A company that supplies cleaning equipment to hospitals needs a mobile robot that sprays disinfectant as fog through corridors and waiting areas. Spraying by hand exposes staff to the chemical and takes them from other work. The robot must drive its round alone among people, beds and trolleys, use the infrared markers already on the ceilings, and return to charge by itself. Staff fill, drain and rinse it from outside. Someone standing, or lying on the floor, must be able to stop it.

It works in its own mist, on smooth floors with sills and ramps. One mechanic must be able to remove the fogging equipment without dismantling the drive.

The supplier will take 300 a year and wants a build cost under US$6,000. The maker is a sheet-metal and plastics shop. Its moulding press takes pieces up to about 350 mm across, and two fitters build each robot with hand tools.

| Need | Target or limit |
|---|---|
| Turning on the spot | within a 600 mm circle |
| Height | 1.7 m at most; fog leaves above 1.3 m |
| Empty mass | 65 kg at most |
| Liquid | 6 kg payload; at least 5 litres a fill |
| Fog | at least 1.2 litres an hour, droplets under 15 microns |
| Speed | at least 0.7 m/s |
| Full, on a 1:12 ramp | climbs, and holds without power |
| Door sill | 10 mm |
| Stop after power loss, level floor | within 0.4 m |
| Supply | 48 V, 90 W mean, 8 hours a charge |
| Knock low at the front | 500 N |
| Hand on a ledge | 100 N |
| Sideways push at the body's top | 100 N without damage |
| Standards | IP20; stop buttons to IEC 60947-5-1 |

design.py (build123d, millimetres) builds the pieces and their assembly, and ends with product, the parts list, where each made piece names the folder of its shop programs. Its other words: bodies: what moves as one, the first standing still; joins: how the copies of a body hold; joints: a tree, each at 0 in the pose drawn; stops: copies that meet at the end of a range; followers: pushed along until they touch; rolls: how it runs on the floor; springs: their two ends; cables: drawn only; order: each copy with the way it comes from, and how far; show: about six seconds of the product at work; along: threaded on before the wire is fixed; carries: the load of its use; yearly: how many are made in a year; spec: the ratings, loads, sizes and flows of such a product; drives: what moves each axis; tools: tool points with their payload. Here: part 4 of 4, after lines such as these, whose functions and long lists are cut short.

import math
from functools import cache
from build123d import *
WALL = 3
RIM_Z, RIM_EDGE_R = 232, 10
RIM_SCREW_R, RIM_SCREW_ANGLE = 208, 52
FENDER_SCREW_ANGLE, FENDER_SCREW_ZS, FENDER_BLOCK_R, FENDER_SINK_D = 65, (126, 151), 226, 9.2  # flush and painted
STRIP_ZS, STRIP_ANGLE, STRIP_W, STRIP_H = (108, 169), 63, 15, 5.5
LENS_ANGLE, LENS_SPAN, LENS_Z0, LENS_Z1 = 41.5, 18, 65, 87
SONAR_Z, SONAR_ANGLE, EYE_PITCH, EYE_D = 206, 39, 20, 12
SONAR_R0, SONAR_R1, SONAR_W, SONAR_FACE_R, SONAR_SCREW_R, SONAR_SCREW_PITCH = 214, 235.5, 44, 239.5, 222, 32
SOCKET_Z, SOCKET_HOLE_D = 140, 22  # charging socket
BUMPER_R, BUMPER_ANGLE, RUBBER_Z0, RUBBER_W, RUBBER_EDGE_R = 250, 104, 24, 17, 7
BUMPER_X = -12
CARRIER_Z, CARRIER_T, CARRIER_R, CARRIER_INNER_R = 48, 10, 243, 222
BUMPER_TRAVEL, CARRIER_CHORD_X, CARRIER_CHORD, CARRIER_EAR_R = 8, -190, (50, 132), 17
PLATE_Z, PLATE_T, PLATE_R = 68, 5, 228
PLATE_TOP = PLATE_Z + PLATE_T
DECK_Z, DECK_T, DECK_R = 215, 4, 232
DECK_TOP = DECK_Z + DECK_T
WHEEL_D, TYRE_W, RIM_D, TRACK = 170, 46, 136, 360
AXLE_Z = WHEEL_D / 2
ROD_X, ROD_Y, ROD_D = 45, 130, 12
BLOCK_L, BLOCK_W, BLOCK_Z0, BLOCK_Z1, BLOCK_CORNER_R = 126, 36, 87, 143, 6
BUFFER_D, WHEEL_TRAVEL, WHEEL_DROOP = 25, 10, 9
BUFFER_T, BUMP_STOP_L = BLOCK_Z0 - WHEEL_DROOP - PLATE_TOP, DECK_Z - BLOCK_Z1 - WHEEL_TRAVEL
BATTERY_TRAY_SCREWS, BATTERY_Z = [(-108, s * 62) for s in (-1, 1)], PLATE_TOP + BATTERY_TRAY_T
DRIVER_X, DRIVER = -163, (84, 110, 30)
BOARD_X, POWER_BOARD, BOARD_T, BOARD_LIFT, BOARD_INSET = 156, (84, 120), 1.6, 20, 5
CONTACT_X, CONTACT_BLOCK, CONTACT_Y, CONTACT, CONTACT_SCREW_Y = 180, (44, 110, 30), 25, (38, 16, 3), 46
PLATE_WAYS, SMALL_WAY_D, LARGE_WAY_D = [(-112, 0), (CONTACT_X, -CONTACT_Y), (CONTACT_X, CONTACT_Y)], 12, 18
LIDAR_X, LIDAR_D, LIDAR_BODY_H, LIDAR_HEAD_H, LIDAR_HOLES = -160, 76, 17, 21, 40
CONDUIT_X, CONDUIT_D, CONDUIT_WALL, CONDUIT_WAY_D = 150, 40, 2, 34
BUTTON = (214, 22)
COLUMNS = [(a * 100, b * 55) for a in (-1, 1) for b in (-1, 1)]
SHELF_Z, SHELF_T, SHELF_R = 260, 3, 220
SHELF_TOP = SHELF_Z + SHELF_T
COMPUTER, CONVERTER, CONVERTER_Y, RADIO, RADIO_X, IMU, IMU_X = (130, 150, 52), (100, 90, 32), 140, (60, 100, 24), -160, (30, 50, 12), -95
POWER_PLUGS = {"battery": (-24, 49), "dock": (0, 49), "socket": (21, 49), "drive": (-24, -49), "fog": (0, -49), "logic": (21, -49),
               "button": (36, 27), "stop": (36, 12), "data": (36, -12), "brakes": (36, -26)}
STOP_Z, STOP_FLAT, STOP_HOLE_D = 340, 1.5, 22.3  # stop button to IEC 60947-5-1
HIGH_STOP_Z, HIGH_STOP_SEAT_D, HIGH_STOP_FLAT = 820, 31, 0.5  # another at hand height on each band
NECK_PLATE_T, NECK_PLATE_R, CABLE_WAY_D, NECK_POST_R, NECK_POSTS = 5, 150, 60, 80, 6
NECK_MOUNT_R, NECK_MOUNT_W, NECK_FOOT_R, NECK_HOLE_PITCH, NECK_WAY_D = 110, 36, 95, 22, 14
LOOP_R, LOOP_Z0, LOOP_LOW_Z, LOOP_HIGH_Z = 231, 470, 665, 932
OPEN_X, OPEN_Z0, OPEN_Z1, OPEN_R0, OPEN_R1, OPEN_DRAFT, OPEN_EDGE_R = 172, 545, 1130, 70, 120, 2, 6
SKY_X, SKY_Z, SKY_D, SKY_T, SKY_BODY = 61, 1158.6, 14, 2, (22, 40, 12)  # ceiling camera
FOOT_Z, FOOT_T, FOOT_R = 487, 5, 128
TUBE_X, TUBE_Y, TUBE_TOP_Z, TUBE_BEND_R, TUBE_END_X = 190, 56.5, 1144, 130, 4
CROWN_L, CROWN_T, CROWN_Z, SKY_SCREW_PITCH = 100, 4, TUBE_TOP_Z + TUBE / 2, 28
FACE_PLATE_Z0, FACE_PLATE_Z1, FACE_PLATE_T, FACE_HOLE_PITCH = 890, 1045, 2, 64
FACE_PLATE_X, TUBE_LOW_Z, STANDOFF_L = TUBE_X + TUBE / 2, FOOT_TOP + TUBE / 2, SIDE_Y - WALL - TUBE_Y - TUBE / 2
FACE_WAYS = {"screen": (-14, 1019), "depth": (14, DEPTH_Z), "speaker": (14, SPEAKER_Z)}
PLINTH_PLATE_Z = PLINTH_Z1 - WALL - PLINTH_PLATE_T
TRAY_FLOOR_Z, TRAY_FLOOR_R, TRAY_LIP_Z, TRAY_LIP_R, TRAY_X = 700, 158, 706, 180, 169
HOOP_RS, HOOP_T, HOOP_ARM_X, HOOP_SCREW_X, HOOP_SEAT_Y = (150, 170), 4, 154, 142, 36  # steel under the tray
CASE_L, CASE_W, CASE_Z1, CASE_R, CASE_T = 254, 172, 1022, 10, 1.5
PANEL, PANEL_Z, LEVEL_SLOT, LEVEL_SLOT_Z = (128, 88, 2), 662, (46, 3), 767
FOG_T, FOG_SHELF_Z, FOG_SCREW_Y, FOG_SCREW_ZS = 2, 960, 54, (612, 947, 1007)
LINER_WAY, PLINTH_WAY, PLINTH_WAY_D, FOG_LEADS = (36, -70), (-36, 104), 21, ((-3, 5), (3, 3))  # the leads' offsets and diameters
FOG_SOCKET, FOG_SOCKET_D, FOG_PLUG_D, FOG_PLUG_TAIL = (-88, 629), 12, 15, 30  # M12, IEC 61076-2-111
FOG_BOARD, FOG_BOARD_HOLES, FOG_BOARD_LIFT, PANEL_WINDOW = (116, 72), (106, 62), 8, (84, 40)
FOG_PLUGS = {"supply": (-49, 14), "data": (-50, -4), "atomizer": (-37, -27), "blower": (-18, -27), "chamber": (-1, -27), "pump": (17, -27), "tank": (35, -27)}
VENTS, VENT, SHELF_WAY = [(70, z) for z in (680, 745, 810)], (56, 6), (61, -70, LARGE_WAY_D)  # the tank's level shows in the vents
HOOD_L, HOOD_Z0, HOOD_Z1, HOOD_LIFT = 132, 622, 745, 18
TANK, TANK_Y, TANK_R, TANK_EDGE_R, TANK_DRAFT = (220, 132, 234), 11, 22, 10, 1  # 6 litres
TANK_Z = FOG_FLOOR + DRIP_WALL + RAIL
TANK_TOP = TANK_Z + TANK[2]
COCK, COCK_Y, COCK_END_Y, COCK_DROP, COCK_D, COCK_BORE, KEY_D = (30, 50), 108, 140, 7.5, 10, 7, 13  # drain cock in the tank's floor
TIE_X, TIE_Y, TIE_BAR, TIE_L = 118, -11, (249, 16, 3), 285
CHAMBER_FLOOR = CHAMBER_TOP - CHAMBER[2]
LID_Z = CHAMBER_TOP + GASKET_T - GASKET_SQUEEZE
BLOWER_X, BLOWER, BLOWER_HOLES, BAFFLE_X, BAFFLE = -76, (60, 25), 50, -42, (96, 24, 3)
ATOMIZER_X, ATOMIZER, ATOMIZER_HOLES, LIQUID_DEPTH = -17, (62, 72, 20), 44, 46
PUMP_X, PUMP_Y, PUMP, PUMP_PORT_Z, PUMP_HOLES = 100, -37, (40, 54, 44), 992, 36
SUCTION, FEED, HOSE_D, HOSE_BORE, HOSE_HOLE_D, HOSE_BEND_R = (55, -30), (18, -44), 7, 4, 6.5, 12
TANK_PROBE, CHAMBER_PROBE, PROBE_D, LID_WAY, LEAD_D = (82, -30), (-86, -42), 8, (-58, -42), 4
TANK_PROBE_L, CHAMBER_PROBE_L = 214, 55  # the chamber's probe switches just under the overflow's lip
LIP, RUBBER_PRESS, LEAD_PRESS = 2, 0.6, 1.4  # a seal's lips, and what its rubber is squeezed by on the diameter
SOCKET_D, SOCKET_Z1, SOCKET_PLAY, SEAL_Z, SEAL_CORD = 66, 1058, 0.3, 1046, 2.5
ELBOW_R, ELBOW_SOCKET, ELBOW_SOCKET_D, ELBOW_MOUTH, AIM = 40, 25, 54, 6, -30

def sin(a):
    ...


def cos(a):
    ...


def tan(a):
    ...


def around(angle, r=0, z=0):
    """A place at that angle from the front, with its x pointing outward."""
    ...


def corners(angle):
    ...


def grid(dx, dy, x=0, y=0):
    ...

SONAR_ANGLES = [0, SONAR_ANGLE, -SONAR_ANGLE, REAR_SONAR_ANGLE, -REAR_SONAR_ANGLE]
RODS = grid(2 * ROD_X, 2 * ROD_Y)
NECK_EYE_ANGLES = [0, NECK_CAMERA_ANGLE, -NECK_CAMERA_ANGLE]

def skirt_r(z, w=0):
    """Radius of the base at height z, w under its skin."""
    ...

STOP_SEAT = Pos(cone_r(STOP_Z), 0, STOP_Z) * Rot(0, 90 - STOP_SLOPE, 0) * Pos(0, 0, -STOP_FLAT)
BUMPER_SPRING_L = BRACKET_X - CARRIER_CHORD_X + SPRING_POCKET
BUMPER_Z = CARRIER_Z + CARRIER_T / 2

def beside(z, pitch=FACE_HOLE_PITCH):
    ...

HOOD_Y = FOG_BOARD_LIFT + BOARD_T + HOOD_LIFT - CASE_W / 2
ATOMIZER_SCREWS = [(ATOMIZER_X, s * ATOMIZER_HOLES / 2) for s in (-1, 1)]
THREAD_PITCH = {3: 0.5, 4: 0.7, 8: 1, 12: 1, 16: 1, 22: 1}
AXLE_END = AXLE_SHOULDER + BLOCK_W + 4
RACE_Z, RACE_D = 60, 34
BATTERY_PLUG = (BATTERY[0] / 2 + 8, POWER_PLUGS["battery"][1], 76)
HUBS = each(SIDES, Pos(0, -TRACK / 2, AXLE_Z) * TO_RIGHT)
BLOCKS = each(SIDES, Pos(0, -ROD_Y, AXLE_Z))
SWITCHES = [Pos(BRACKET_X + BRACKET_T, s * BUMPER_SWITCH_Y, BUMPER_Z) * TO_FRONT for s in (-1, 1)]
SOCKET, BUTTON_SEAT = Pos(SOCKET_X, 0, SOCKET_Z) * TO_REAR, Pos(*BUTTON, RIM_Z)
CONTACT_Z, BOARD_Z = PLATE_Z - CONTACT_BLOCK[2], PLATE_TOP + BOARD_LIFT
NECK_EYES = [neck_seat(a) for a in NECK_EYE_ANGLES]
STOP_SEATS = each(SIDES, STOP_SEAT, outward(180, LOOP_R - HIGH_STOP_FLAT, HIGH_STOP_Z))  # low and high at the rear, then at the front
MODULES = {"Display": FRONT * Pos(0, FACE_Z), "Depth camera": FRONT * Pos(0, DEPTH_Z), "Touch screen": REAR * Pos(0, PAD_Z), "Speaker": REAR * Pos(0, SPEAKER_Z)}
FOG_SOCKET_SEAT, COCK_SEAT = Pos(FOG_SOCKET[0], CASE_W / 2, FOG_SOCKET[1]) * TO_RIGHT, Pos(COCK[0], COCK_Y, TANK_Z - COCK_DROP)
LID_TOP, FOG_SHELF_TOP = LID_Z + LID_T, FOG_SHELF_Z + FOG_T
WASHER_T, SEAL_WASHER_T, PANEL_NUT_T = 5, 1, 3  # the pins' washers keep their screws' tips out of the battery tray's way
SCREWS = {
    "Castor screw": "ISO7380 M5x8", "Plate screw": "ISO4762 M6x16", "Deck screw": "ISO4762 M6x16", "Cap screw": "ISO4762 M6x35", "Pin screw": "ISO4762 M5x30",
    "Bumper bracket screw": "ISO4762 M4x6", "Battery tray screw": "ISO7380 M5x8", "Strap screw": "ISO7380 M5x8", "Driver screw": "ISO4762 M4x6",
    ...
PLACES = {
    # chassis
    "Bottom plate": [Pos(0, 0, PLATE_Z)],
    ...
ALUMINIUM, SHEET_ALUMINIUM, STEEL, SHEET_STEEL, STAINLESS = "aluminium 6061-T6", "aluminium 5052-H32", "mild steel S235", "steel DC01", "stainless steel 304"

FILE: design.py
WHITE, BLACK, ZINC, RUBBER, METAL = "white paint", "black paint", "zinc steel", "black rubber", "aluminium"
X, Y, Z = [1, 0, 0], [0, 1, 0], [0, 0, 1]
AHEAD, LEFT, DOWN = [-1, 0, 0], [0, -1, 0], [0, 0, -1]


def made(material, finish, *names, **more):
    return {name: {"folder": name.lower().replace(" ", "_"), "material": material, "finish": finish, **more} for name in names}


def bought(what, material, finish, grams, **more):
    return {"bought": what, "material": material, "finish": finish, "grams": grams, **more}


def threads(d, points, z0, z1, male=False):
    return [{"male": male, "d": d, "pitch": THREAD_PITCH[d], "from": [x, y, z0], "to": [x, y, z1]} for x, y in points]


def module(what, grams, pitch=FACE_HOLE_PITCH):
    return bought(what, "ABS", "black plastic", grams, threads=threads(3, beside(0, pitch), 0, 8))


def standoff(d, length, grams, male=True):
    return bought(f"hexagon standoff M{d} x {length:g}, {'male and female' if male else 'tapped at both ends'}", "brass C360", "nickel", grams,
                  threads=threads(d, AXIS, 0, -d - 2 if male else 3 * d, male) + threads(d, AXIS, length, length - 3 * d))


def copies(name, *numbers):
    return [f"{name}-{k}" for k in numbers or range(1, len(PLACES[name]) + 1)]


def share(name, k, of):
    """The k-th of several equal shares of a piece's copies."""
    count = len(PLACES[name]) // of
    return copies(name)[k * count:(k + 1) * count]


def xyz(place):
    return [round(v, 2) for v in place.position]


def toward(place):
    return [round(v, 4) for v in place.z_axis.direction]


AXIS = [(0, 0)]
HUB = "brushless hub motor 48 V 150 W with spring-applied brake 3 N m 48 V 6 W, 170 mm tyre, sealed 6003 bearings, Hall sensors and 4096-count encoder"
COCK_UNIT = "quarter-turn plug cock, HDPE, 7 mm bore, weld spigot and 10 mm hose tail"
CASTOR = "swivel plate castor 50 mm, polyurethane, double ball race, 40 kg"
SWITCH, LIDAR, BLOWER_UNIT = "plunger switch M8, 24 V 1 A, 9 mm overtravel", "360 degree lidar with brushless spindle motor, 5 V 2.5 W", "fan 60 x 25 with brushless motor, 24 V 3 W, IP68"

PIECES = {
    **made(STEEL, BLACK, "Bottom plate", "Deck", "Neck plate", "Foot plate", "Crown plate"),
    **made("mild steel S355", BLACK, "Upright"),
    **made(SHEET_STEEL, ZINC, "Bumper bracket", "Battery tray", "Battery strap", "Socket bracket", "Face plate"),
    **made(SHEET_STEEL, BLACK, "Neck mount"),
    **made(STEEL, WHITE, "Tray hoop", "Tray bracket"),
    **made("hardened shaft steel", "steel", "Guide rod"),
    **made(STAINLESS, "stainless steel", "Bumper pin", "Tie bar", "Fog shelf"),
    **made(STAINLESS, WHITE, "Fog base", "Fog top"),
    **made("spring steel", ZINC, "Wheel spring", "Bumper spring"),
    **made(ALUMINIUM, METAL, "Base post", "Column", "Plinth post", "Wheel block", "Axle cap", "Plinth plate"),
    **made(ALUMINIUM, "black anodised aluminium", "Slot post", "Neck post"),
    **made(ALUMINIUM, WHITE, "Bumper carrier", "Bumper band"),
    **made(SHEET_ALUMINIUM, BLACK, "Shelf", "Neck ring"),
    **made(SHEET_ALUMINIUM, WHITE, "Panel cover", "Vent cover", "Board hood"),
    **made("brass C260", "nickel", "Contact"),
    **made("ABS", WHITE, "Left skirt", "Right skirt", "Top rim", "Fender", "Front skin", "Rear skin", "Liner", "Plinth", "Tray", "Trim disc"),
    **made("ABS", "#4a1268 paint", "Cone"),
    **made("ABS", "#55702a paint", "Trim ring"),
    **made("ABS", "white plastic", "Front collar", "Rear collar", "Top lug", "Foot lug", "Fender block", "Skin block"),
    **made("PC", "#7a1018 plastic", "Lens"),
    **made("acetal (POM)", "black plastic", "Contact block"),
    **made("acrylic", "#0a0c30 plastic", "Face window"),  # smoked, and passes the display's light
    **made("acrylic", "black plastic", "Slot window", "Sky window", "Panel"),  # the sky window passes infrared, and the smoked panel the lamps' light
    **made("PVC", "white plastic", "Fog pipe"),
    **made("PVC", "black plastic", "Conduit"),
    **made("PP", "white plastic", "Drip tray", "Drip spout", "Tank rail", "Chamber", "Chamber lid", "Baffle", "Overflow", "Pipe socket"),
    **made("HDPE", "white plastic", "Tank"),
    **made("foam", "white rubber", "Gasket"),  # closed-cell silicone sponge
    **made("foam", RUBBER, "Battery pad", "Sonar boot", "Screen gasket"),
    **made("FR4", "green plastic", "Power board", "Fog board"),
    **{name: {"bought": size} for name, size in SCREWS.items()},
    **{name: {"bought": SCREWS[name], "material": "stainless steel 316", "finish": "stainless steel"}
       for name in ("Atomizer screw", "Lid screw", "Blower screw", "Pump screw", "Tie rod", "Cover screw", "Fog foot screw", "Hood screw")},
    **{name: {"bought": SCREWS[name], "finish": WHITE} for name in ("Liner screw", "Hoop screw", "Tray bracket screw", "Fender screw", "Skirt screw")},
    **{name: {"bought": size, "material": "stainless steel 316", "finish": "stainless steel"} for name, size in (("Jam nut", "ISO4032 M4"), ("Tie nut", "ISO10511 M4"))},
    **{name: {"bought": "CLINCH M4"} for name in ("Unit nut", "Cover nut", "Lid nut", "Rod nut")},  # those in stainless sheet are of the hardened stainless kind
    "Lug insert": {"bought": "INSERT M4x6"}, "Skirt insert": {"bought": "INSERT M4x6"}, "Cover standoff": {"bought": "STANDOFF M3x8"}, "Spring stud": {"bought": "STUD M4x16"},
    "Switch nut": {"bought": "ISO4035 M8x1"}, "Pipe seal": {"bought": "ORING 50x2.5", "material": "rubber FKM"},
    "Sealing washer": bought("bonded sealing washer M4, stainless with an FKM lip", "stainless steel 316", "stainless steel", 0.3),
    "Hose clip": bought("ear clip 7 mm", STAINLESS, "stainless steel", 0.5),
    **{f"{name} seal": bought(f"sealing grommet {size}", "rubber FKM", RUBBER, 1.5)
       for name, size in (("Overflow", "12 x 18 x 3"), ("Tank", "8 x 12 x 3"), ("Lid", "8 x 12 x 8"), ("Lead", "4 x 12 x 8, split"), ("Plinth", "5 and 3 x 21 x 3, split"))},
    "Pin washer": bought(f"spacer washer 5.3 x 15 x {WASHER_T}", STEEL, ZINC, 6),
    "Panel nut": bought("panel nut M16 x 1", "brass C360", "nickel", 3, threads=threads(16, AXIS, 0, PANEL_NUT_T)),
    "Stop nut": bought("panel nut M22 x 1", "PA6", "black plastic", 2, threads=threads(22, AXIS, 0, 4)),
    "Board standoff": standoff(3, BOARD_LIFT, 4), "Hood standoff": standoff(3, HOOD_LIFT, 3.6), "Liner standoff": standoff(4, STANDOFF_L, 14, male=False),
    "Tray spacer": bought("press-in spacer 4.2 x 8 x 12, knurled shank 6 x 4", ALUMINIUM, METAL, 1.4), "Lid sleeve": bought("spacer 4.2 x 6 x 12", STAINLESS, "stainless steel", 1.4),
    "Hub stator": bought(HUB, STEEL, "steel", 1300), "Hub winding": bought(HUB, "copper", "copper", 120), "Hub encoder": bought(HUB, "FR4", "green plastic", 10),
    "Hub inner ring": bought(HUB, "bearing steel 100Cr6", "steel", 12), "Hub outer ring": bought(HUB, "bearing steel 100Cr6", "steel", 27),
    "Hub brake": bought(HUB, STEEL, "steel", 330), "Hub lining": bought(HUB, "bakelite", "brown plastic", 20),
    "Hub rotor": bought(HUB, "aluminium A380", BLACK, 1050), "Tyre": bought(HUB, "rubber", RUBBER, 420),
    "Castor plate": bought(CASTOR, STEEL, ZINC, 85), "Castor fork": bought(CASTOR, STEEL, ZINC, 70), "Castor wheel": bought(CASTOR, "PA6", "grey plastic", 42),
    "Bush": bought("linear ball bearing KH1228-PP, 12 x 19 x 28, sealed", "bearing steel 100Cr6", "steel", 18),
    "Buffer": bought(f"rubber buffer {ROD_D} x {BUFFER_D} x {BUFFER_T}", "rubber NBR", RUBBER, 2.2),
    "Bump stop": bought(f"polyurethane spring tube {ROD_D} x {BUFFER_D}, cut to {BUMP_STOP_L}", "TPU", "yellow rubber", 28),
    "Bumper rubber": bought("EPDM sponge bumper profile 17 x 24, by the metre", "rubber EPDM", RUBBER, 215),
    "Lower strip": bought("pressure-sensitive safety edge 15 mm, 24 V, two leads", "TPE", "white plastic", 40),
    "Upper strip": bought("pressure-sensitive safety edge 15 mm, 24 V, two leads", "TPE", "white plastic", 40),
    "Bumper switch": bought(SWITCH, "PBT-GF30", "black plastic", 9, threads=threads(8, AXIS, 0, 12, True)), "Switch plunger": bought(SWITCH, STAINLESS, "steel", 3),
    "Battery": bought("lithium-ion battery 48 V 20 Ah with protection board and thermistor", "ABS", "#2050a0 plastic", 4800),
    "Motor driver": bought("two-channel servo driver 48 V, 2 x 10 A peak, CAN, safety-edge inputs, brake terminals", ALUMINIUM, "black anodised aluminium", 420),
    "Computer": bought("fanless navigation computer 12 V 25 W, USB, CAN, RS-485, UART, audio", ALUMINIUM, "black anodised aluminium", 1100),
    "Logic converter": bought("DC-DC converter 48 V to 12 V 100 W", ALUMINIUM, METAL, 380),
    "Fog converter": bought("DC-DC converter 48 V to 24 V 120 W", ALUMINIUM, METAL, 380),
    "Radio": bought("Wi-Fi and 4G modem with built-in aerials, USB 5 V 4 W", "ABS", "black plastic", 130),
    "Inertial sensor": bought("six-axis inertial sensor, USB 5 V", ALUMINIUM, METAL, 25),
    "Charging socket": bought("two-pole panel socket M16, 60 V 7 A", "zinc", "nickel", 18, threads=threads(16, AXIS, 0, -9, True)),
    "Socket cap": bought("silicone dust plug 12 mm", "silicone", "white rubber", 3),
    "Power button": bought("latching push switch 16 mm, 48 V 1 A", STAINLESS, "steel", 16, threads=threads(16, AXIS, 0, -9, True)),
    "Stop button": bought("emergency stop switch 22 mm, latching, two break contacts, 48 V 2 A", "PA6", "red plastic", 45, threads=threads(22, AXIS, 0, -14, True)),
    "Sonar": bought("ultrasonic range sensor 12 V, RS-485", "ABS", "black plastic", 22, threads=threads(3, [(0, s * SONAR_SCREW_PITCH / 2) for s in (-1, 1)], 0, -8)),
    "Lidar base": bought(LIDAR, "ABS", "black plastic", 120, threads=threads(3, grid(LIDAR_HOLES, LIDAR_HOLES), 0, 8)), "Lidar head": bought(LIDAR, "ABS", "black plastic", 70),
    "Neck camera": module("obstacle camera, USB 5 V 1 W", 25, NECK_HOLE_PITCH), "Depth camera": module("depth camera, USB 5 V 2 W", 60),
    "Display": module("bar display 4.3 inch, USB 5 V 2 W", 150), "Touch screen": module("touch screen 5 inch, USB 5 V 3 W", 240), "Speaker": module("boxed speaker 4 ohm 5 W", 70),
    "Sky camera": bought("infrared ceiling-marker camera, USB 5 V 1 W", "ABS", "black plastic", 15),
    "Atomizer": bought("ultrasonic atomizer, three 1.7 MHz discs, 24 V 60 W, 1.5 l/h, IP67, with thermal cut-out", "PPS-GF40", "black plastic", 260, threads=threads(4, [(0, y) for _, y in ATOMIZER_SCREWS], 0, 9)),
    "Blower": bought(BLOWER_UNIT, "PBT-GF30", "black plastic", 50), "Impeller": bought(BLOWER_UNIT, "PBT-GF30", "black plastic", 25),
    "Pump": bought("diaphragm pump 24 V 4 W, 0.3 l/min", "PP", "grey plastic", 130, threads=threads(3, [(0, s * PUMP_HOLES / 2) for s in (-1, 1)], 0, 8)),
    "Suction hose": bought("silicone hose 4 x 7", "silicone", "white rubber", 12), "Feed hose": bought("silicone hose 4 x 7", "silicone", "white rubber", 4),
    "Tank probe": bought(f"capacitive level probe, push-in 8 mm, {TANK_PROBE_L} long, 5 V", "PP", "white plastic", 12),
    "Chamber probe": bought(f"capacitive level probe, push-in 8 mm, {CHAMBER_PROBE_L} long, 5 V", "PP", "white plastic", 6),
    **{f"{name} bush": bought(f"rubber cable bush {d} x {t}", "rubber EPDM", RUBBER, 0.4)
       for name, d, t in (("Plate", SMALL_WAY_D, PLATE_T), ("Deck", SMALL_WAY_D, DECK_T), ("Conduit", CONDUIT_WAY_D, SHELF_T), ("Neck", CABLE_WAY_D, FOOT_T),
                          ("Face", LARGE_WAY_D, FACE_PLATE_T), ("Fog", LARGE_WAY_D, FOG_T))},
    "Air filter": bought("push-in breather cap 42 mm with a hydrophobic filter", "TPE", "white plastic", 18),
    "Filler neck": bought("HDPE elbow 40 mm, 90 degrees, spigot and socket, for welding", "HDPE", "white plastic", 25),
    "Filler plug": bought("silicone plug 40 mm with a pull tab", "silicone", "white rubber", 22),
    "Drain cock": bought(COCK_UNIT, "HDPE", "white plastic", 9), "Cock key": bought(COCK_UNIT, "HDPE", "grey plastic", 3),
    "Fog socket": bought("panel socket M12, L-coded, five poles, 63 V 16 A, IP67", "zinc", "nickel", 12, threads=threads(FOG_SOCKET_D, AXIS, 0, -9, True)),
    "Fog socket nut": bought("panel nut M12 x 1", "brass C360", "nickel", 2, threads=threads(FOG_SOCKET_D, AXIS, 0, PANEL_NUT_T)),
    "Fog plug": bought("angled push-pull plug M12, L-coded, five poles, 63 V 16 A, IP67", "PA6", "grey plastic", 15),
    "Elbow": bought("PVC-U elbow 50 mm, 90 degrees, one solvent socket", "PVC", "white plastic", 55),
}

SIDE_NAMES, CASTOR_NAMES = ("left", "right"), ("front left", "front right", "rear left", "rear right")
FIXED_PARTS, TURNING_PARTS = ("Hub stator", "Hub winding", "Hub encoder", "Hub brake", "Hub inner ring"), ("Hub outer ring", "Hub rotor", "Hub lining", "Tyre")
LEFT_RODS, RIGHT_RODS = (1, 3), (2, 4)


def shares(names, k, of):
    return [c for name in names for c in share(name, k, of)]


BODIES = {
    "chassis": copies("Bottom plate"),
    **{f"{side} carriage": shares((*FIXED_PARTS, "Wheel block", "Axle cap", "Cap screw", "Bush"), k, 2) for k, side in enumerate(SIDE_NAMES)},
    **{f"{side} wheel": shares(TURNING_PARTS, k, 2) for k, side in enumerate(SIDE_NAMES)},
    **{f"{name} fork": share("Castor fork", k, 4) for k, name in enumerate(CASTOR_NAMES)},
    **{f"{name} castor": share("Castor wheel", k, 4) for k, name in enumerate(CASTOR_NAMES)},
    "bumper": copies("Bumper carrier") + copies("Bumper band") + copies("Bumper rubber"),
    **{f"{side} plunger": share("Switch plunger", k, 2) for k, side in enumerate(SIDE_NAMES)},
    "lidar head": copies("Lidar head"), "impeller": copies("Impeller"), "outlet": copies("Fog pipe") + copies("Elbow"), "plug": copies("Filler plug"),
    "key": copies("Cock key"),
}


def joint(name, kind, on, moves, place, axis, **more):
    return {"name": name, "type": kind, "on": on, "moves": moves, "at": xyz(place), "axis": axis, **more}


JOINTS = [
    *[joint(f"{side} suspension", "slide", "chassis", f"{side} carriage", BLOCKS[k], Z, range=[-WHEEL_DROOP, WHEEL_TRAVEL]) for k, side in enumerate(SIDE_NAMES)],
    *[joint(f"{side} drive", "hinge", f"{side} carriage", f"{side} wheel", HUBS[k], LEFT) for k, side in enumerate(SIDE_NAMES)],
    *[joint(f"{name} swivel", "hinge", "chassis", f"{name} fork", PLACES["Castor fork"][k] * Pos(0, 0, RACE_Z), Z) for k, name in enumerate(CASTOR_NAMES)],
    *[joint(f"{name} roll", "hinge", f"{name} fork", f"{name} castor", PLACES["Castor wheel"][k], LEFT) for k, name in enumerate(CASTOR_NAMES)],
    joint("bump", "slide", "chassis", "bumper", Pos(CARRIER_CHORD_X, 0, BUMPER_Z), X, range=[0, BUMPER_TRAVEL]),
    *[joint(f"{side} switch", "slide", "chassis", f"{side} plunger", SWITCHES[k], X, range=[0, BUMPER_TRAVEL + 1]) for k, side in enumerate(SIDE_NAMES)],
    joint("scan", "hinge", "chassis", "lidar head", PLACES["Lidar head"][0], Z),
    joint("fan", "hinge", "chassis", "impeller", PLACES["Impeller"][0] * Pos(0, 0, BLOWER[1] / 2), Z),
    joint("aim", "hinge", "chassis", "outlet", Pos(0, 0, SEAL_Z), Z, holds_by=["Pipe seal-1", "Fog pipe-1"], lifts_off=True),
    joint("fill", "slide", "chassis", "plug", PLACES["Filler plug"][0], Z, range=[0, 30], loose=True),
    joint("drain", "hinge", "chassis", "key", COCK_SEAT, Z, holds_by=["Drain cock-1", "Cock key-1"]),
]


def joined(how, *pairs):
    """Each copy of the first piece is joined to the second piece's copy in the same share."""
    return [[a, b, how] for name, others in pairs for k, b in enumerate(others) for a in share(name, k, len(others))]


SKIRTS = copies("Left skirt") + copies("Right skirt")
JOINS = [
    *joined("glue", ("Fender block", SKIRTS), ("Lens", SKIRTS), ("Tray", copies("Tray hoop")), ("Lower strip", ["Fender-1"]), ("Upper strip", ["Fender-1"]),
            ("Bumper rubber", ["Bumper band-1"]), ("Bumper rubber", ["Bumper carrier-1"]), ("Battery pad", ["Battery strap-1"]), ("Sonar boot", copies("Sonar")),
            ("Screen gasket", ["Touch screen-1"]), ("Skin block", ["Front skin-1", "Rear skin-1"]), ("Face window", ["Front skin-1"]),
            ("Sky window", ["Rear skin-1"]), ("Slot window", copies("Liner")), ("Panel", ["Panel cover-1"]), ("Elbow", ["Fog pipe-1"])),
    *joined("press", ("Bush", copies("Wheel block")), ("Buffer", copies("Guide rod")), ("Bump stop", copies("Guide rod")), ("Socket cap", ["Charging socket-1"]),
            ("Suction hose", ["Pump-1"]), ("Feed hose", ["Pump-1"]), ("Tank probe", ["Tank seal-1"]), ("Chamber probe", ["Lid seal-1"]), ("Plate bush", ["Bottom plate-1"]),
            ("Deck bush", ["Deck-1"]), ("Conduit bush", ["Deck-1", "Shelf-1"]), ("Neck bush", ["Neck plate-1", "Foot plate-1"]), ("Face bush", copies("Face plate")),
            ("Fog bush", ["Fog shelf-1"]), ("Tray spacer", copies("Tray bracket")), ("Air filter", ["Fog top-1"]), ("Fog plug", ["Fog socket-1"])),
    *joined("press", ("Lug insert", copies("Foot lug")), ("Skirt insert", copies("Top lug") + copies("Foot lug"))),  # knurled and set hot
    *joined("press", ("Cover standoff", ["Panel cover-1"]), ("Spring stud", ["Bumper bracket-1"]), ("Unit nut", ["Shelf-1"]), ("Lid nut", ["Fog shelf-1"]), ("Rod nut", ["Fog base-1"]),
            ("Cover nut", 2 * ["Fog base-1", "Fog shelf-1", "Fog top-1"])),  # self-clinching
    *joined("press", ("Plinth seal", ["Plinth-1"]), ("Overflow seal", ["Tank-1"]), ("Tank seal", ["Tank-1"]), ("Lid seal", ["Chamber lid-1"]),
            ("Lead seal", ["Chamber lid-1"])),  # buttoned in by their lips
    *joined("crimp", ("Hose clip", ["Suction hose-1", "Feed hose-1"])),
    *joined("weld", ("Bumper band", ["Bumper carrier-1"])),  # TIG fillets of 3.5 on both sides, 40 long and 20 apart; the sponge gives over the outer ones
    *joined("weld", ("Pipe socket", ["Chamber lid-1"]), ("Baffle", ["Chamber lid-1"]), ("Overflow", ["Chamber-1"]), ("Drip spout", ["Drip tray-1"]), ("Tank rail", ["Drip tray-1"]),
            ("Filler neck", ["Tank-1"]), ("Drain cock", ["Tank-1"])),  # hot-gas fillets with rod of the same plastic
]


def first(*what):
    return [{"put": [c for w in what for c in (copies(w) if w in PLACES else [w])]}]


def put(way, travel, *what):
    """One step for each thing named: all copies of a piece, one copy, a list of copies or a group."""
    return [{"put": w if isinstance(w, list) else copies(w) if w in PLACES else [w], "from": way, "travel": travel} for w in what]


def along(name, travel, numbers=(), sign=1):
    """Screws, nuts and the like come in along their own axes."""
    ways = {}
    for k in numbers or range(1, len(PLACES[name]) + 1):
        ways.setdefault(tuple(sign * v + 0.0 for v in toward(PLACES[name][k - 1])), []).append(f"{name}-{k}")
    return [{"put": names, "from": list(way), "travel": travel} for way, names in ways.items()]


def numbers(name, k, of):
    return [int(c.rsplit("-", 1)[1]) for c in share(name, k, of)]


def group(name, *steps):
    return [{"group": name, "steps": [s for some in steps for s in some]}]


def radial(angle):
    return [round(-cos(angle), 4), round(-sin(angle), 4), 0]


def drive_unit(k):
    rods = (LEFT_RODS, RIGHT_RODS)[k]
    return group(f"{SIDE_NAMES[k]} drive unit", first(*share("Wheel block", k, 2)), along("Bush", 35, numbers("Bush", k, 2)),
                 put(DOWN, 100, shares(FIXED_PARTS + TURNING_PARTS, k, 2)), put(DOWN, 40, share("Axle cap", k, 2)), along("Cap screw", 40, numbers("Cap screw", k, 2))) + \
        put(Z, 10, copies("Buffer", *rods)) + put(Z, 200, f"@{SIDE_NAMES[k]} drive unit") + put(Z, 120, copies("Guide rod", *rods))


def lug(name, k, way, *inserts):
    """A lug is given its inserts, and then comes in that way."""
    return group(f"{name.lower()} {k}", first(f"{name}-{k}"), *[along(insert, 15, [n]) for insert, n in inserts]) + put(way, 50, f"@{name.lower()} {k}")


def skirt_half(k):
    lenses = [s for n, a in zip(share("Lens", k, 2), corners(LENS_ANGLE)[2 * k:]) for s in put(radial(a), 20, n)]
    out, block = (LEFT, Y)[k], put(radial((1, -1)[k] * FENDER_SCREW_ANGLE + 180), 30, share("Fender block", k, 2))
    return group(f"{SIDE_NAMES[k]} cover", first(SKIRTS[k]), block, lenses,
                 put(out, 40, share("Trim ring", k, 2), share("Trim disc", k, 2)), along("Trim screw", 20, numbers("Trim screw", k, 2))) + put(out, 300, f"@{SIDE_NAMES[k]} cover")


def neck_eye(k):
    return group(f"neck eye {k + 1}", first(*share("Neck mount", k, 3)), along("Neck camera", 20, [k + 1]), along("Neck camera screw", 15, numbers("Neck camera screw", k, 3))) + put(Z, 80, f"@neck eye {k + 1}")


def face(k):
    out, name = (AHEAD, X)[k], ("front", "rear")[k]
    return group(f"{name} face", first(*share("Face plate", k, 2)), along("Face bush", 10, numbers("Face bush", k, 2)), put(out, 20, *list(MODULES)[2 * k:2 * k + 2]),
                 along("Module screw", 15, numbers("Module screw", k, 2)), k * put(out, 10, "Screen gasket")) + put(out, 30, f"@{name} face")


def skin_half(k):
    out, inward, name = (AHEAD, X)[k], (X, AHEAD)[k], ("Front", "Rear")[k]
    stop = [4 - 2 * k]
    fittings = (put(out, 10, "Face window"), put(Z, 10, "Sky window"))[k] + along("Stop button", 45, stop) + along("Stop nut", 35, stop, -1)
    return group(f"{name.lower()} cover", first(f"{name} skin"), put(inward, 60, share("Skin block", k, 2)), fittings) + put(out, 260, f"@{name.lower()} cover")


def liner_half(k):
    return group(f"{SIDE_NAMES[k]} liner", first(*share("Liner", k, 2)), along("Slot window", 10, numbers("Slot window", k, 2), -1)) + put((LEFT, Y)[k], 200, f"@{SIDE_NAMES[k]} liner")


def fitted(*names):
    """Hoses are threaded through their holes."""
    return [{"put": copies(name), "in_place": "threaded"} for name in names]


def cover_nuts(level):
    return along("Cover nut", 10, [2 * level + k for k in (1, 2, 7, 8)])


def tray_bracket(k):
    name, out, side = f"tray bracket {k + 1}", (X, AHEAD)[k // 2], (LEFT, Y, Y, LEFT)[k]
    screws = [{"put": share("Tray bracket screw", k, 4), "path": [[45 * v for v in out], [200 * v for v in side]]}]
    return group(name, first(*share("Tray bracket", k, 4)), along("Tray spacer", 10, numbers("Tray spacer", k, 4))) + put(out, 25, f"@{name}") + screws


def tray_half(k):
    out, name = (LEFT, Y)[k], f"{SIDE_NAMES[k]} tray"
    return group(name, first(*share("Tray hoop", k, 2)), put(Z, 20, share("Tray", k, 2))) + put(out, 200, f"@{name}") + along("Hoop screw", 20, numbers("Hoop screw", k, 2))


LOOP = group(
    "loop", first("Foot plate"), along("Neck bush", 10, [2]), along("Plinth post screw", 25), put(Z, 30, "Upright"), along("Upright screw", 30),
    along("Liner standoff", 20), along("Standoff screw", 30),
    group("crown", first("Crown plate"), put(DOWN, 15, "Sky camera"), along("Sky camera screw", 20)), put(Z, 30, "@crown"), along("Crown screw", 30),
    face(0), face(1), along("Face plate screw", 25), skin_half(0), skin_half(1), along("Skin screw", 30), liner_half(0), liner_half(1), along("Liner screw", 15),
    put(Z, 70, "Plinth post"), [{"put": copies("Plinth plate"), "path": [[0, 0, 50], [0, -300, 0]]}], along("Plinth plate screw", 25))

FOG_UNIT = group(
    "fog unit",
    group("chamber lid", first("Chamber lid"), put(Z, 20, "Pipe socket", "Pipe seal"), put(DOWN, 20, "Baffle"), put(Z, 20, "Lid seal", "Lead seal"), put(Z, 90, "Chamber probe"),
          put(Z, 30, ["Blower-1", "Impeller-1"]), along("Blower screw", 40)),
    group("chamber", first("Chamber"), put(DOWN, 70, "Overflow"), put(Z, 120, "Atomizer"), put(DOWN, 10, "Sealing washer"), along("Atomizer screw", 20)),
    group("fog head", first("Fog shelf"), cover_nuts(1), along("Lid nut", 10), along("Fog bush", 10), put(Z, 160, "@chamber"), put(Z, 20, "Gasket"), put(Z, 90, "@chamber lid"),
          put(Z, 20, "Lid sleeve"), along("Lid screw", 25), put(Z, 50, "Pump"), along("Pump screw", 15), along("Hose clip", 12), fitted("Suction hose", "Feed hose")),
    group("fog top", first("Fog top"), cover_nuts(2), put(Z, 15, "Air filter")),
    group("control cover", first("Panel cover"), put(LEFT, 15, "Cover standoff", "Panel"), put(Y, 100, "Fog board"), along("Hood standoff", 15), put(Y, 100, "Board hood"), along("Hood screw", 15)),
    group("vent cover", first("Vent cover"), along("Fog socket", 15), along("Fog socket nut", 15, sign=-1)),
    group("drip tray", first("Drip tray"), put(Z, 30, "Tank rail"), put(Y, 20, "Drip spout")),
    group("tank", first("Tank"), put(Y, 20, "Filler neck"), put(DOWN, 30, ["Drain cock-1", "Cock key-1"]), put(Z, 15, "Overflow seal", "Tank seal"), put(Z, 230, "Tank probe")),
    first("Fog base"), cover_nuts(0), along("Rod nut", 10), put(Z, 20, "Tie rod"), put(Z, TIE_L + 10, "Jam nut", "@drip tray", "@tank"),
    put(Z, 30, "Tie bar", "Tie nut"), put(Y, 180, "@vent cover"), along("Cover screw", 15, (7, 8)),
    put(Z, 430, "@fog head"), along("Cover screw", 15, (9, 10)), put(Z, 70, "@fog top"), along("Cover screw", 15, (11, 12)),
    put(LEFT, 100, "@control cover"), along("Cover screw", 15, range(1, 7)), put(Z, 20, "Filler plug"))

# Screws in metal carry a nylon locking patch
# The fender and the skirts come off by screws on the outside, and open the fuses, the driver and the battery's plug; with the driver off, the battery slides out forward on its tray.
# The tank is filled and drained from outside. Trays, plug and four screws free the fog unit, which leaves sideways; the loop then lifts off by six screws to free the cone.
ORDER = [
    *first("Bottom plate"), *along("Plate bush", 10),
    *[s for k in range(4) for s in put(DOWN, 30, shares(("Castor plate", "Castor fork", "Castor wheel"), k, 4))], *along("Castor screw", 12),
    *[s for k in range(1, 5) for s in lug("Foot lug", k, Z, ("Lug insert", k), ("Skirt insert", k + 4))], *along("Lug screw", 70),
    *put(Z, 30, "Base post"), *drive_unit(0), *drive_unit(1), *along("Plate screw", 25),
    *group("switch bracket", first("Bumper bracket"), *[put(X, 30, shares(("Bumper switch", "Switch plunger"), k, 2)) for k in range(2)], along("Switch nut", 30), along("Spring stud", 20, sign=-1)),
    *put(DOWN, 30, "@switch bracket"), *along("Bumper bracket screw", 15),
    *group("bumper", first("Bumper carrier"), put(DOWN, 10, "Bumper band"), put(DOWN, 30, "Bumper rubber")),
    *put(DOWN, 30, "Bumper pin"), *put(AHEAD, 20, "Bumper spring"), {"put": ["@bumper"], "path": [[0, 0, -70]]}, *put(DOWN, 10, "Pin washer"), *along("Pin screw", 40),
    *group("contacts", first("Contact block"), put(DOWN, 10, "Contact"), along("Contact screw", 15)), *put(DOWN, 40, "@contacts"), *along("Contact block screw", 45),
    *put(Z, 160, "Battery tray"), *along("Battery tray screw", 15), *put(Z, 160, "Battery"),
    *group("strap", first("Battery strap"), put(DOWN, 120, "Battery pad")), *put(Z, 160, "@strap"), *along("Strap screw", 15),
    *put(Z, 160, "Motor driver"), *along("Driver screw", 15), *put(Z, 15, "Board standoff"), *put(Z, 130, "Power board"), *along("Power board screw", 15),
    *group("socket", first("Socket bracket"), put(X, 25, "Charging socket"), put(AHEAD, 20, "Panel nut-1")), *put(Z, 50, "@socket"), *along("Socket bracket screw", 12),
    *put(Z, 100, "Bump stop", "Wheel spring"),
    *group("deck", first("Deck"), along("Deck bush", 10), along("Conduit bush", 10, [1]), put(DOWN, 20, "Sonar"), along("Sonar screw", 15), along("Sonar boot", 15),
           put(Z, 20, ["Lidar base-1", "Lidar head-1"]), along("Lidar screw", 15), put(Z, 20, "Slot post"), along("Slot post screw", 25)),
    *put(Z, 50, "@deck"), *along("Deck screw", 25),
    *[s for k, a in enumerate(corners(RIM_SCREW_ANGLE), 1) for s in lug("Top lug", k, radial(a), ("Skirt insert", k))],
    *group("rim", first("Top rim"), put(Z, 30, "Power button"), put(DOWN, 25, "Panel nut-2")), *put(Z, 60, "@rim"), *along("Rim screw", 25), *put(Z, 50, "Conduit"),
    *along("Column stud", 30),
    *group("shelf", first("Shelf"), along("Unit nut", 10), along("Conduit bush", 10, [2]), put(Z, 20, "Computer", "Logic converter", "Fog converter", "Radio", "Inertial sensor"), along("Unit screw", 15)),
    *put(Z, 40, "@shelf", "Column"),
    *group("neck", first("Neck plate"), along("Neck bush", 10, [1]), put(Z, 20, "Neck post"), along("Neck post screw", 25)), *put(Z, 40, "@neck"), *along("Column screw", 25),
    *group("cone", first("Cone"), along("Stop button", 45, [1, 3]), along("Stop nut", 35, [1, 3], -1)), *put(Z, 250, "@cone"), *put(Z, 80, "Neck ring"),
    *neck_eye(0), *neck_eye(1), *neck_eye(2), *along("Neck mount screw", 12),
    *put(Z, 70, "Front collar", "Rear collar"), *along("Collar screw", 60),
    *LOOP, *put(Z, 50, "@loop"), *along("Foot plate screw", 125),
    {"put": copies("Plinth"), "path": [[0, 0, 70], [0, -320, 0]]}, *along("Plinth seal", 15), *[s for k in range(4) for s in tray_bracket(k)],
    *FOG_UNIT, {"put": ["@fog unit"], "path": [[0, 0, 5], [0, -360, 0]]}, *along("Fog foot screw", 20), *along("Fog plug", 20), *tray_half(0), *tray_half(1),
    *skirt_half(0), *skirt_half(1), *along("Skirt screw", 20), *put(X, 20, "Socket cap"),
    *group("fender", first("Fender"), put(AHEAD, 30, "Lower strip", "Upper strip")), *put(AHEAD, 180, "@fender"), *along("Fender screw", 20),
    *group("outlet", first("Fog pipe"), put(Z, 30, "Elbow")), *put(Z, 160, "@outlet"),
]


def cable(d, colour, *points, start="chassis", riding=0):
    """A lead through those corners, each rounded at 3.3 diameters or at the radius that follows its place; so many bends ride with the body at its start."""
    places = [Vector(*tuple(p)[:3]) for p in points]
    ways = [(b - a).normalized() for a, b in zip(places, places[1:])]
    stations = [(places[0], ways[0])]
    for point, corner, before, after in zip(points[1:], places[1:], ways, ways[1:]):
        r, turn = (*point, 3.3 * d)[3], before.get_angle(after)
        middle = corner + (after - before).normalized() * r * (1 / cos(turn / 2) - 1)
        stations += [(corner - before * r * tan(turn / 2), before), (middle, (before + after).normalized()), (corner + after * r * tan(turn / 2), after)]
    stations.append((places[-1], ways[-1]))
    stations = [s for k, s in enumerate(stations) if k == len(stations) - 1 or (s[0] - stations[k + 1][0]).length > 0.5]
    through = [[start if k <= 3 * riding else "chassis", [round(v, 1) for v in p], [round(v, 3) for v in way]] for k, (p, way) in enumerate(stations)]
    return {"d": d, "finish": f"{colour} rubber", "through": through}


def rise(x, y, z0, z1):
    return (x, y, z0), (x, y, z1)


def to_plug(name, z, shift=0):
    """Down from that height into a plug of the power board."""
    x, y = POWER_PLUGS[name]
    return rise(BOARD_X + x + shift, y, z, BOARD_Z + BOARD_T)


def to_driver(x, y, z):
    return rise(DRIVER_X + x, y, z, PLATE_TOP + DRIVER[2])


def to_unit(size, x, y, z):
    return rise(x, y, z, SHELF_TOP + size[2])


def conduit(angle, z0, z1, r=11):
    return rise(CONDUIT_X + r * cos(angle), r * sin(angle), z0, z1)


def fog_plug(name):
    x, y = FOG_PLUGS[name]
    return x, FOG_LEAD_Y, PANEL_Z - y


def drip_loop(name, k, z):
    """Out of a plug of the fog board, along under the hood, through a loop that sheds drips beside it, and up to that height; k counts the leads."""
    y, run = FOG_LEAD_Y + 4 * (k - 1), HOOD_Z1 - 10 - 5 * k
    return fog_plug(name), (FOG_PLUGS[name][0], FOG_LEAD_Y, run), *rise(DRIP_LOOP[0], y, run, PANEL_Z + 20), *rise(DRIP_LOOP[1], y, PANEL_Z + 20, z)


def to_fog_plug(k, z):
    """From under the liner, through the plinth's seal, into the fog unit's plug."""
    x, y, offset = PLINTH_WAY[0], PLINTH_WAY[1] + FOG_LEADS[k][0], FOG_LEADS[k][0]
    return *rise(x, offset - LINER_WAY[1], z, OPEN_Z0 + 4 - 4 * k), *rise(x, y, PLINTH_PLATE_Z - 9 - 4 * k, FOG_SOCKET[1]), (FOG_SOCKET[0] + FOG_PLUG_TAIL, y, FOG_SOCKET[1])


def from_fog_socket(name, offset):
    """Under the tank, and up into a plug at the fog board's end."""
    x, z = FOG_SOCKET[0] - offset, FOG_SOCKET[1]
    return (x, CASE_W / 2 - 9, z), (x, HOOD_Y, z), (x, *fog_plug(name)[1:]), fog_plug(name)


def shelf_way(angle, z0, z1):
    return rise(SHELF_WAY[0] + 4.5 * cos(angle), SHELF_WAY[1] + 4.5 * sin(angle), z0, z1)


def sonar_side(angle, s, reach=0):
    return xyz(around(angle, SONAR_SCREW_R, SONAR_Z - 2) * Pos(0, s * (SONAR_W / 2 + reach)))


def sonar_link(a, b):
    between = [xyz(around(a + (b - a) * k / 5, SONAR_R0, SONAR_Z - 2)) for k in range(1, 5)] if b - a > 60 else []
    return cable(3, "grey", sonar_side(a, 1), sonar_side(a, 1, 8), *between, sonar_side(b, -1, 8), sonar_side(b, -1))


def up_the_loop(s, y):
    """From the computer through the neck, and along the front or rear band between the uprights."""
    return (*to_unit(COMPUTER, s * 17, y, LOOP_LEAD_Z)[::-1], (s * LOOP_LEAD_X, y, LOOP_LEAD_Z, TUBE_BEND_R - 15))

def face_lead(s, way):
    u, z = FACE_WAYS[way]
    return cable(3.5, "black", *up_the_loop(s, s * u), (s * LOOP_LEAD_X, s * u, z), (s * (FACE_PLATE_X + FACE_PLATE_T), s * u, z))


FOG_LEAD_Y, LOOP_LEAD_X, LOOP_LEAD_Z = FOG_BOARD_LIFT + BOARD_T + 2.5 - CASE_W / 2, 184, 512
DRIP_LOOP, OVER_STRAP_Z, STOP_LEAD_Y = (76, 106), 190, -24
CHAIN = sorted(SONAR_ANGLES)

# Electrics, all of them
# 48 V rail: battery, 12 A peak, through the 15 A main fuse and relay K1, which the power button closes. All three relays break 20 A at 200 V DC.
# The dock contacts and the rear socket take 2 A from the charger, each through a diode of its own and then a 3 A fuse, so that neither is live from the battery or from the other.
# 48 V stop rail: behind K2 and K3 in series. It feeds the motor driver (10 A fuse) and the fog converter (3 A fuse). Each coil is fed through one contact of all four stop buttons (1 A fuse).
# Brakes: one in each hub, 48 V 0.13 A, fed through the buttons' second channel and passed on by the driver's terminals. A stop button, the power button or a flat battery thus sets them.
# The power board's controller closes K2, charges the stop rail through 47 ohm, closes K3, and then lifts the brakes. It reads the rails before and behind each relay, and does not start with a welded one.
# After a stop it waits for a reset on the touch screen. It reports the stop, the battery's voltage and charging by its data lead, and keeps the stop rail off while the rear socket is live.
# 12 V rail: logic converter, 8 A, on the 48 V rail (3 A fuse). It feeds the computer and the sonars; the computer's USB gives 5 V, 4 A to lidar, cameras, screens, radio and inertial sensor.
# 24 V rail: fog converter, 5 A. Through the M12 plug it feeds the fog board, whose three MOSFETs switch atomizer (2.5 A), blower (0.15 A) and pump (0.2 A), and whose regulator gives 5 V to the level probes.
# Each hub motor has one cable to the driver, with its three phases (10 A peak), brake, Hall sensors and encoder. Bumper switches and safety edges go to the driver's stop inputs.
# The driver's ramps are set to 1.5 m/s2 at most, at which all castors stay down.
# Down a ramp it holds the robot to 0.35 m/s. Once stopped at a sill, the robot backs off slowly and takes a run-up.
# The leads end in plugs and are tied to the posts and uprights. They part at in-line plugs in the neck and behind the fender, with slack to mate them before the gap closes; each is drawn as one bare run
CABLES = [
    cable(6, "red", xyz(Pos(0, 0, BATTERY_Z) * Pos(BATTERY_PLUG)), *to_plug("battery", BATTERY_Z + BATTERY_PLUG[2])),
    cable(6, "red", *to_plug("drive", OVER_STRAP_Z)[::-1], *to_driver(-12, -10, OVER_STRAP_Z)),
    cable(3, "orange", *to_plug("brakes", OVER_STRAP_Z)[::-1], *to_driver(-12, 0, OVER_STRAP_Z)),
    cable(3, "blue", *to_plug("data", 155)[::-1], *conduit(0, 155, 375, 0), *to_unit(COMPUTER, 45, -6, 375)),
    *[cable(6, "black", (0, s * (TRACK / 2 - AXLE_END), AXLE_Z), (0, s * 87, AXLE_Z), (0, s * 87, 195), (-70, s * 87, 195), *to_driver(28, s * 22, 195), start=f"{side} carriage", riding=2)
      for s, side in zip((-1, 1), SIDE_NAMES)],
    *[cable(2, colour, *rise(CONTACT_X, s * CONTACT_Y, CONTACT_Z, 85), *rise(206, s * CONTACT_Y, 85, 158 - s * 4), *to_plug("dock", 158 - s * 4, s * 3.5)) for s, colour in ((-1, "black"), (1, "red"))],
    cable(4, "red", xyz(SOCKET * Pos(0, 0, -14)), (184, 0, SOCKET_Z), *to_plug("socket", SOCKET_Z)),
    cable(3, "grey", *rise(*BUTTON, RIM_Z - 22, 180), *to_plug("button", 180)),
    cable(4, "yellow", xyz(STOP_SEAT * Pos(0, 0, -34)), *conduit(0, 200, STOP_Z - 18, 9)[::-1], *to_plug("stop", 200)),
    cable(4, "yellow", xyz(STOP_SEAT * Pos(-10, 0, -26)), xyz(STOP_SEAT * Pos(-70, 0, -26)), *rise(8, STOP_LEAD_Y, 395, LOOP_LEAD_Z), (LOOP_LEAD_X, STOP_LEAD_Y, LOOP_LEAD_Z, TUBE_BEND_R - 15),
          (LOOP_LEAD_X, STOP_LEAD_Y, HIGH_STOP_Z - 120), *rise(LOOP_R - 26, 0, HIGH_STOP_Z - 50, HIGH_STOP_Z - 10)),
    cable(4, "yellow", *[xyz(STOP_SEATS[k] * Pos(-up, (k - 1) * y, -26)) for k, up, y in ((0, 0, 10), (0, 0, 35), (0, 77, 35), (2, 77, 35), (2, 0, 35), (2, 0, 10))]),
    cable(4, "yellow", xyz(STOP_SEATS[2] * Pos(-10, 0, -26)), xyz(STOP_SEATS[2] * Pos(-70, 0, -26)), *rise(-4, STOP_LEAD_Y - 2, 395, LOOP_LEAD_Z),
          (-LOOP_LEAD_X, STOP_LEAD_Y, LOOP_LEAD_Z, TUBE_BEND_R - 15), (-LOOP_LEAD_X, STOP_LEAD_Y, HIGH_STOP_Z - 120), *rise(26 - LOOP_R, 0, HIGH_STOP_Z - 50, HIGH_STOP_Z - 10)),
    cable(5, "red", *to_plug("logic", 175)[::-1], *conduit(-60, 175, 315), (COLUMNS[-1][0] + 25, -90, 315), *to_unit(CONVERTER, 35, -CONVERTER_Y, 315)),
    cable(5, "red", *to_plug("fog", 165)[::-1], *conduit(60, 165, 315), (COLUMNS[-1][0] + 25, 90, 315), *to_unit(CONVERTER, 35, CONVERTER_Y, 315)),
    cable(5, "red", *to_unit(CONVERTER, -35, -CONVERTER_Y, 340)[::-1], *to_unit(COMPUTER, -35, -30, 340)),
    cable(4, "blue", *to_driver(-12, 10, OVER_STRAP_Z)[::-1], *conduit(120, OVER_STRAP_Z, 365), *to_unit(COMPUTER, 55, 12, 365)),
    cable(4, "black", *rise(LIDAR_X, 0, DECK_TOP, 200), *conduit(180, 200, 355), *to_unit(COMPUTER, 55, 0, 355)),
    *[sonar_link(a, b) for a, b in zip(CHAIN, CHAIN[1:])],
    cable(3, "grey", sonar_side(CHAIN[-1], 1), sonar_side(CHAIN[-1], 1, 24), (CONDUIT_X + 10, -35, SONAR_Z - 2), *conduit(-120, SONAR_Z - 2, 345), *to_unit(COMPUTER, 55, -12, 345)),
    *[cable(2.5, "grey", xyz(p * Pos(0, 0, -18)), xyz(p * Pos(0, 0, -24)), *rise(PLATE_WAYS[0][0], s * 2.5, BUMPER_Z, 125), *to_driver(8, s * 6, 125)) for s, p in zip((-1, 1), SWITCHES)],
    cable(2.5, "grey", (-skirt_r(STRIP_ZS[0], -WALL), 0, STRIP_ZS[0]), *rise(-218, 0, STRIP_ZS[0], 135), *to_driver(-34, 0, 135)),
    cable(2.5, "grey", (-skirt_r(STRIP_ZS[1], -WALL), 0, STRIP_ZS[1]), *to_driver(-26, 0, STRIP_ZS[1])),
    cable(3.5, "black", *to_unit(RADIO, RADIO_X, 20, 345)[::-1], *to_unit(COMPUTER, -55, 20, 345)),
    cable(3, "black", *to_unit(IMU, IMU_X, 0, 335)[::-1], *to_unit(COMPUTER, -55, 0, 335)),
    *[cable(3, "black", xyz(p), xyz(p * Pos(0, 0, -14)), *rise(*xyz(around(a, 25))[:2], xyz(p * Pos(0, 0, -14))[2], SHELF_TOP + COMPUTER[2])) for a, p in zip(NECK_EYE_ANGLES, NECK_EYES)],
    face_lead(-1, "screen"), face_lead(-1, "depth"), face_lead(1, "screen"), face_lead(1, "speaker"),
    cable(3.5, "black", *up_the_loop(1, 0), (LOOP_LEAD_X, 0, TUBE_TOP_Z, TUBE_BEND_R - 20), (SKY_X + SKY_BODY[0] / 2, 0, TUBE_TOP_Z)),
    cable(FOG_LEADS[0][1], "red", *to_unit(CONVERTER, -35, CONVERTER_Y, 385)[::-1], *rise(-3, 8, 385, 518), *to_fog_plug(0, 518)),
    cable(FOG_LEADS[1][1], "blue", *to_unit(COMPUTER, 4, 20, 526)[::-1], *to_fog_plug(1, 526)),
    *[cable(d, colour, *from_fog_socket(name, offset)) for (offset, d), name, colour in zip(FOG_LEADS, ("supply", "data"), ("red", "blue"))],
    cable(LEAD_D, "black", *drip_loop("atomizer", 0, 860), *shelf_way(180, 925, 1008), *rise(*LID_WAY, 1008, CHAMBER_FLOOR + 41),
          *rise(ATOMIZER_X - 24, -24, CHAMBER_FLOOR + 32, CHAMBER_FLOOR + ATOMIZER[2])),
    cable(2.5, "black", *drip_loop("blower", 1, 867), *shelf_way(-90, 932, 980), (-20, -52, 980), (BLOWER_X + 28, -50, 980), (BLOWER_X + 28, -BLOWER[0] / 2, 980)),
    cable(2.5, "grey", *drip_loop("chamber", 2, 860), *shelf_way(90, 925, 1013), *rise(*CHAMBER_PROBE, 1013, LID_TOP + LIP + 10)),
    cable(2.5, "black", *drip_loop("pump", 3, 874), *shelf_way(0, 939, 980), (PUMP_X, -76, 980), (PUMP_X, PUMP_Y - PUMP[1] / 2, 980)),
    cable(2.5, "grey", *drip_loop("tank", 4, TANK_TOP + 30), *rise(*TANK_PROBE, TANK_TOP + 30, TANK_TOP + LIP + 10)),
]

product = {
    "name": "Disinfectant fogging robot",
    "yearly": 300,
    "pieces": PIECES,
    "bodies": BODIES,
    "joins": JOINS,
    "joints": JOINTS,
    "stops": [
        *[{"joint": f"{side} suspension", "at": end, "between": [f"Wheel block-{k + 1}", f"{stop}-{(1, 4)[k]}"]}
          for k, side in enumerate(SIDE_NAMES) for end, stop in ((-WHEEL_DROOP, "Buffer"), (WHEEL_TRAVEL, "Bump stop"))],
        *[{"joint": "bump", "at": end, "between": ["Bumper carrier-1", "Bumper pin-1"]} for end in (0, BUMPER_TRAVEL)],
    ],
    "followers": [{"joint": f"{side} switch", "between": [f"Switch plunger-{k + 1}", "Bumper carrier-1"], "toward": -1} for k, side in enumerate(SIDE_NAMES)],
    "springs": [
        *[{"copy": f"Wheel spring-{k + 1}", "from": [f"{SIDE_NAMES[y > 0]} carriage", [x, y, BLOCK_Z1]], "to": ["chassis", [x, y, DECK_Z]]} for k, (x, y) in enumerate(RODS)],
        *[{"copy": f"Bumper spring-{k + 1}", "from": ["chassis", xyz(p)], "to": ["bumper", xyz(p * Pos(0, 0, BUMPER_SPRING_L))]} for k, p in enumerate(PLACES["Bumper spring"])],
    ],
    "drives": [
        *[{"joint": f"{side} drive", "by": [f"Hub stator-{k + 1}", f"Hub rotor-{k + 1}"], "rated": 6, "peak": 15, "speed": 540, "brake": True} for k, side in enumerate(SIDE_NAMES)],
        {"joint": "scan", "by": ["Lidar base-1", "Lidar head-1"], "rated": 0.005, "peak": 0.015, "speed": 3600, "brake": False},
        {"joint": "fan", "by": ["Blower-1", "Impeller-1"], "rated": 0.003, "peak": 0.006, "speed": 27000, "brake": False},
    ],
    "rolls": {"along": AHEAD, "wheels": [*[[f"{side} drive", f"Tyre-{k + 1}"] for k, side in enumerate(SIDE_NAMES)], *[[f"{name} roll", f"Castor wheel-{k + 1}"] for k, name in enumerate(CASTOR_NAMES)]]},
    "tools": [{"on": "Tank-1", "at": [0, TANK_Y, TANK_Z + TANK[2] / 2], "payload_kg": 6}],
    "carries": [{"on": ["Tank-1"], "newtons": 60}],
    "cables": CABLES,
    "order": ORDER,
    "show": [
        {"move": {"aim": -150, "scan": 720}, "seconds": 1.5},
        {"move": {"roll": 900, "scan": 2520, "fan": 2880}, "seconds": 2.5},
        {"move": {"aim": 0, "scan": 3240, "fan": 4320}, "seconds": 1},
        {"move": {"roll": 0, "scan": 4320, "fan": 6480}, "seconds": 2},
    ],
    "spec": {
        "size": [516, 500, 1500],
        "grams": 55000,
        "volts": 48, "watts": 90, "run_hours": 8, "ip": 20,  # 90 W is the mean of a round; full fog on the move takes about 145 W
        "loads": [{"on": "Bumper carrier-1", "newtons": 500, "way": X, "at": [BUMPER_X - CARRIER_R, 0, BUMPER_Z]},  # a knock
                  {"on": "Bumper band-1", "newtons": 500, "way": X, "at": [BUMPER_X - BUMPER_R + RUBBER_W, 0, (RUBBER_Z0 + CARRIER_Z) / 2]},  # the same through the rubber
                  {"on": "Tray hoop-1", "newtons": 100, "way": DOWN, "at": [0, -HOOP_RS[1], TRAY_FLOOR_Z - WALL]},  # a hand that leans on the tray
                  {"on": "Crown plate-1", "newtons": 100, "way": Y, "at": [0, -TUBE_Y, CROWN_Z]}],  # a push that would tip the robot
        "flows": [{"of": "air", "bar": 0.001, "in": [BLOWER_X, 20, LID_TOP + 2], "out": xyz(PLACES["Elbow"][0] * Pos(ELBOW_R, 0, ELBOW_R)), "bore": 12},
                  {"of": "water", "bar": 0.3, "in": [*SUCTION, TANK_Z + 12], "out": [*FEED, LID_Z - 20], "bore": 2.5},
                  {"of": "water", "bar": 0.03, "in": [*COCK, TANK_Z], "out": [COCK[0], COCK_END_Y - 3, TANK_Z - COCK_DROP], "open": {"drain": 90}, "shut": {"drain": 0}, "bore": 6}],
    },
}
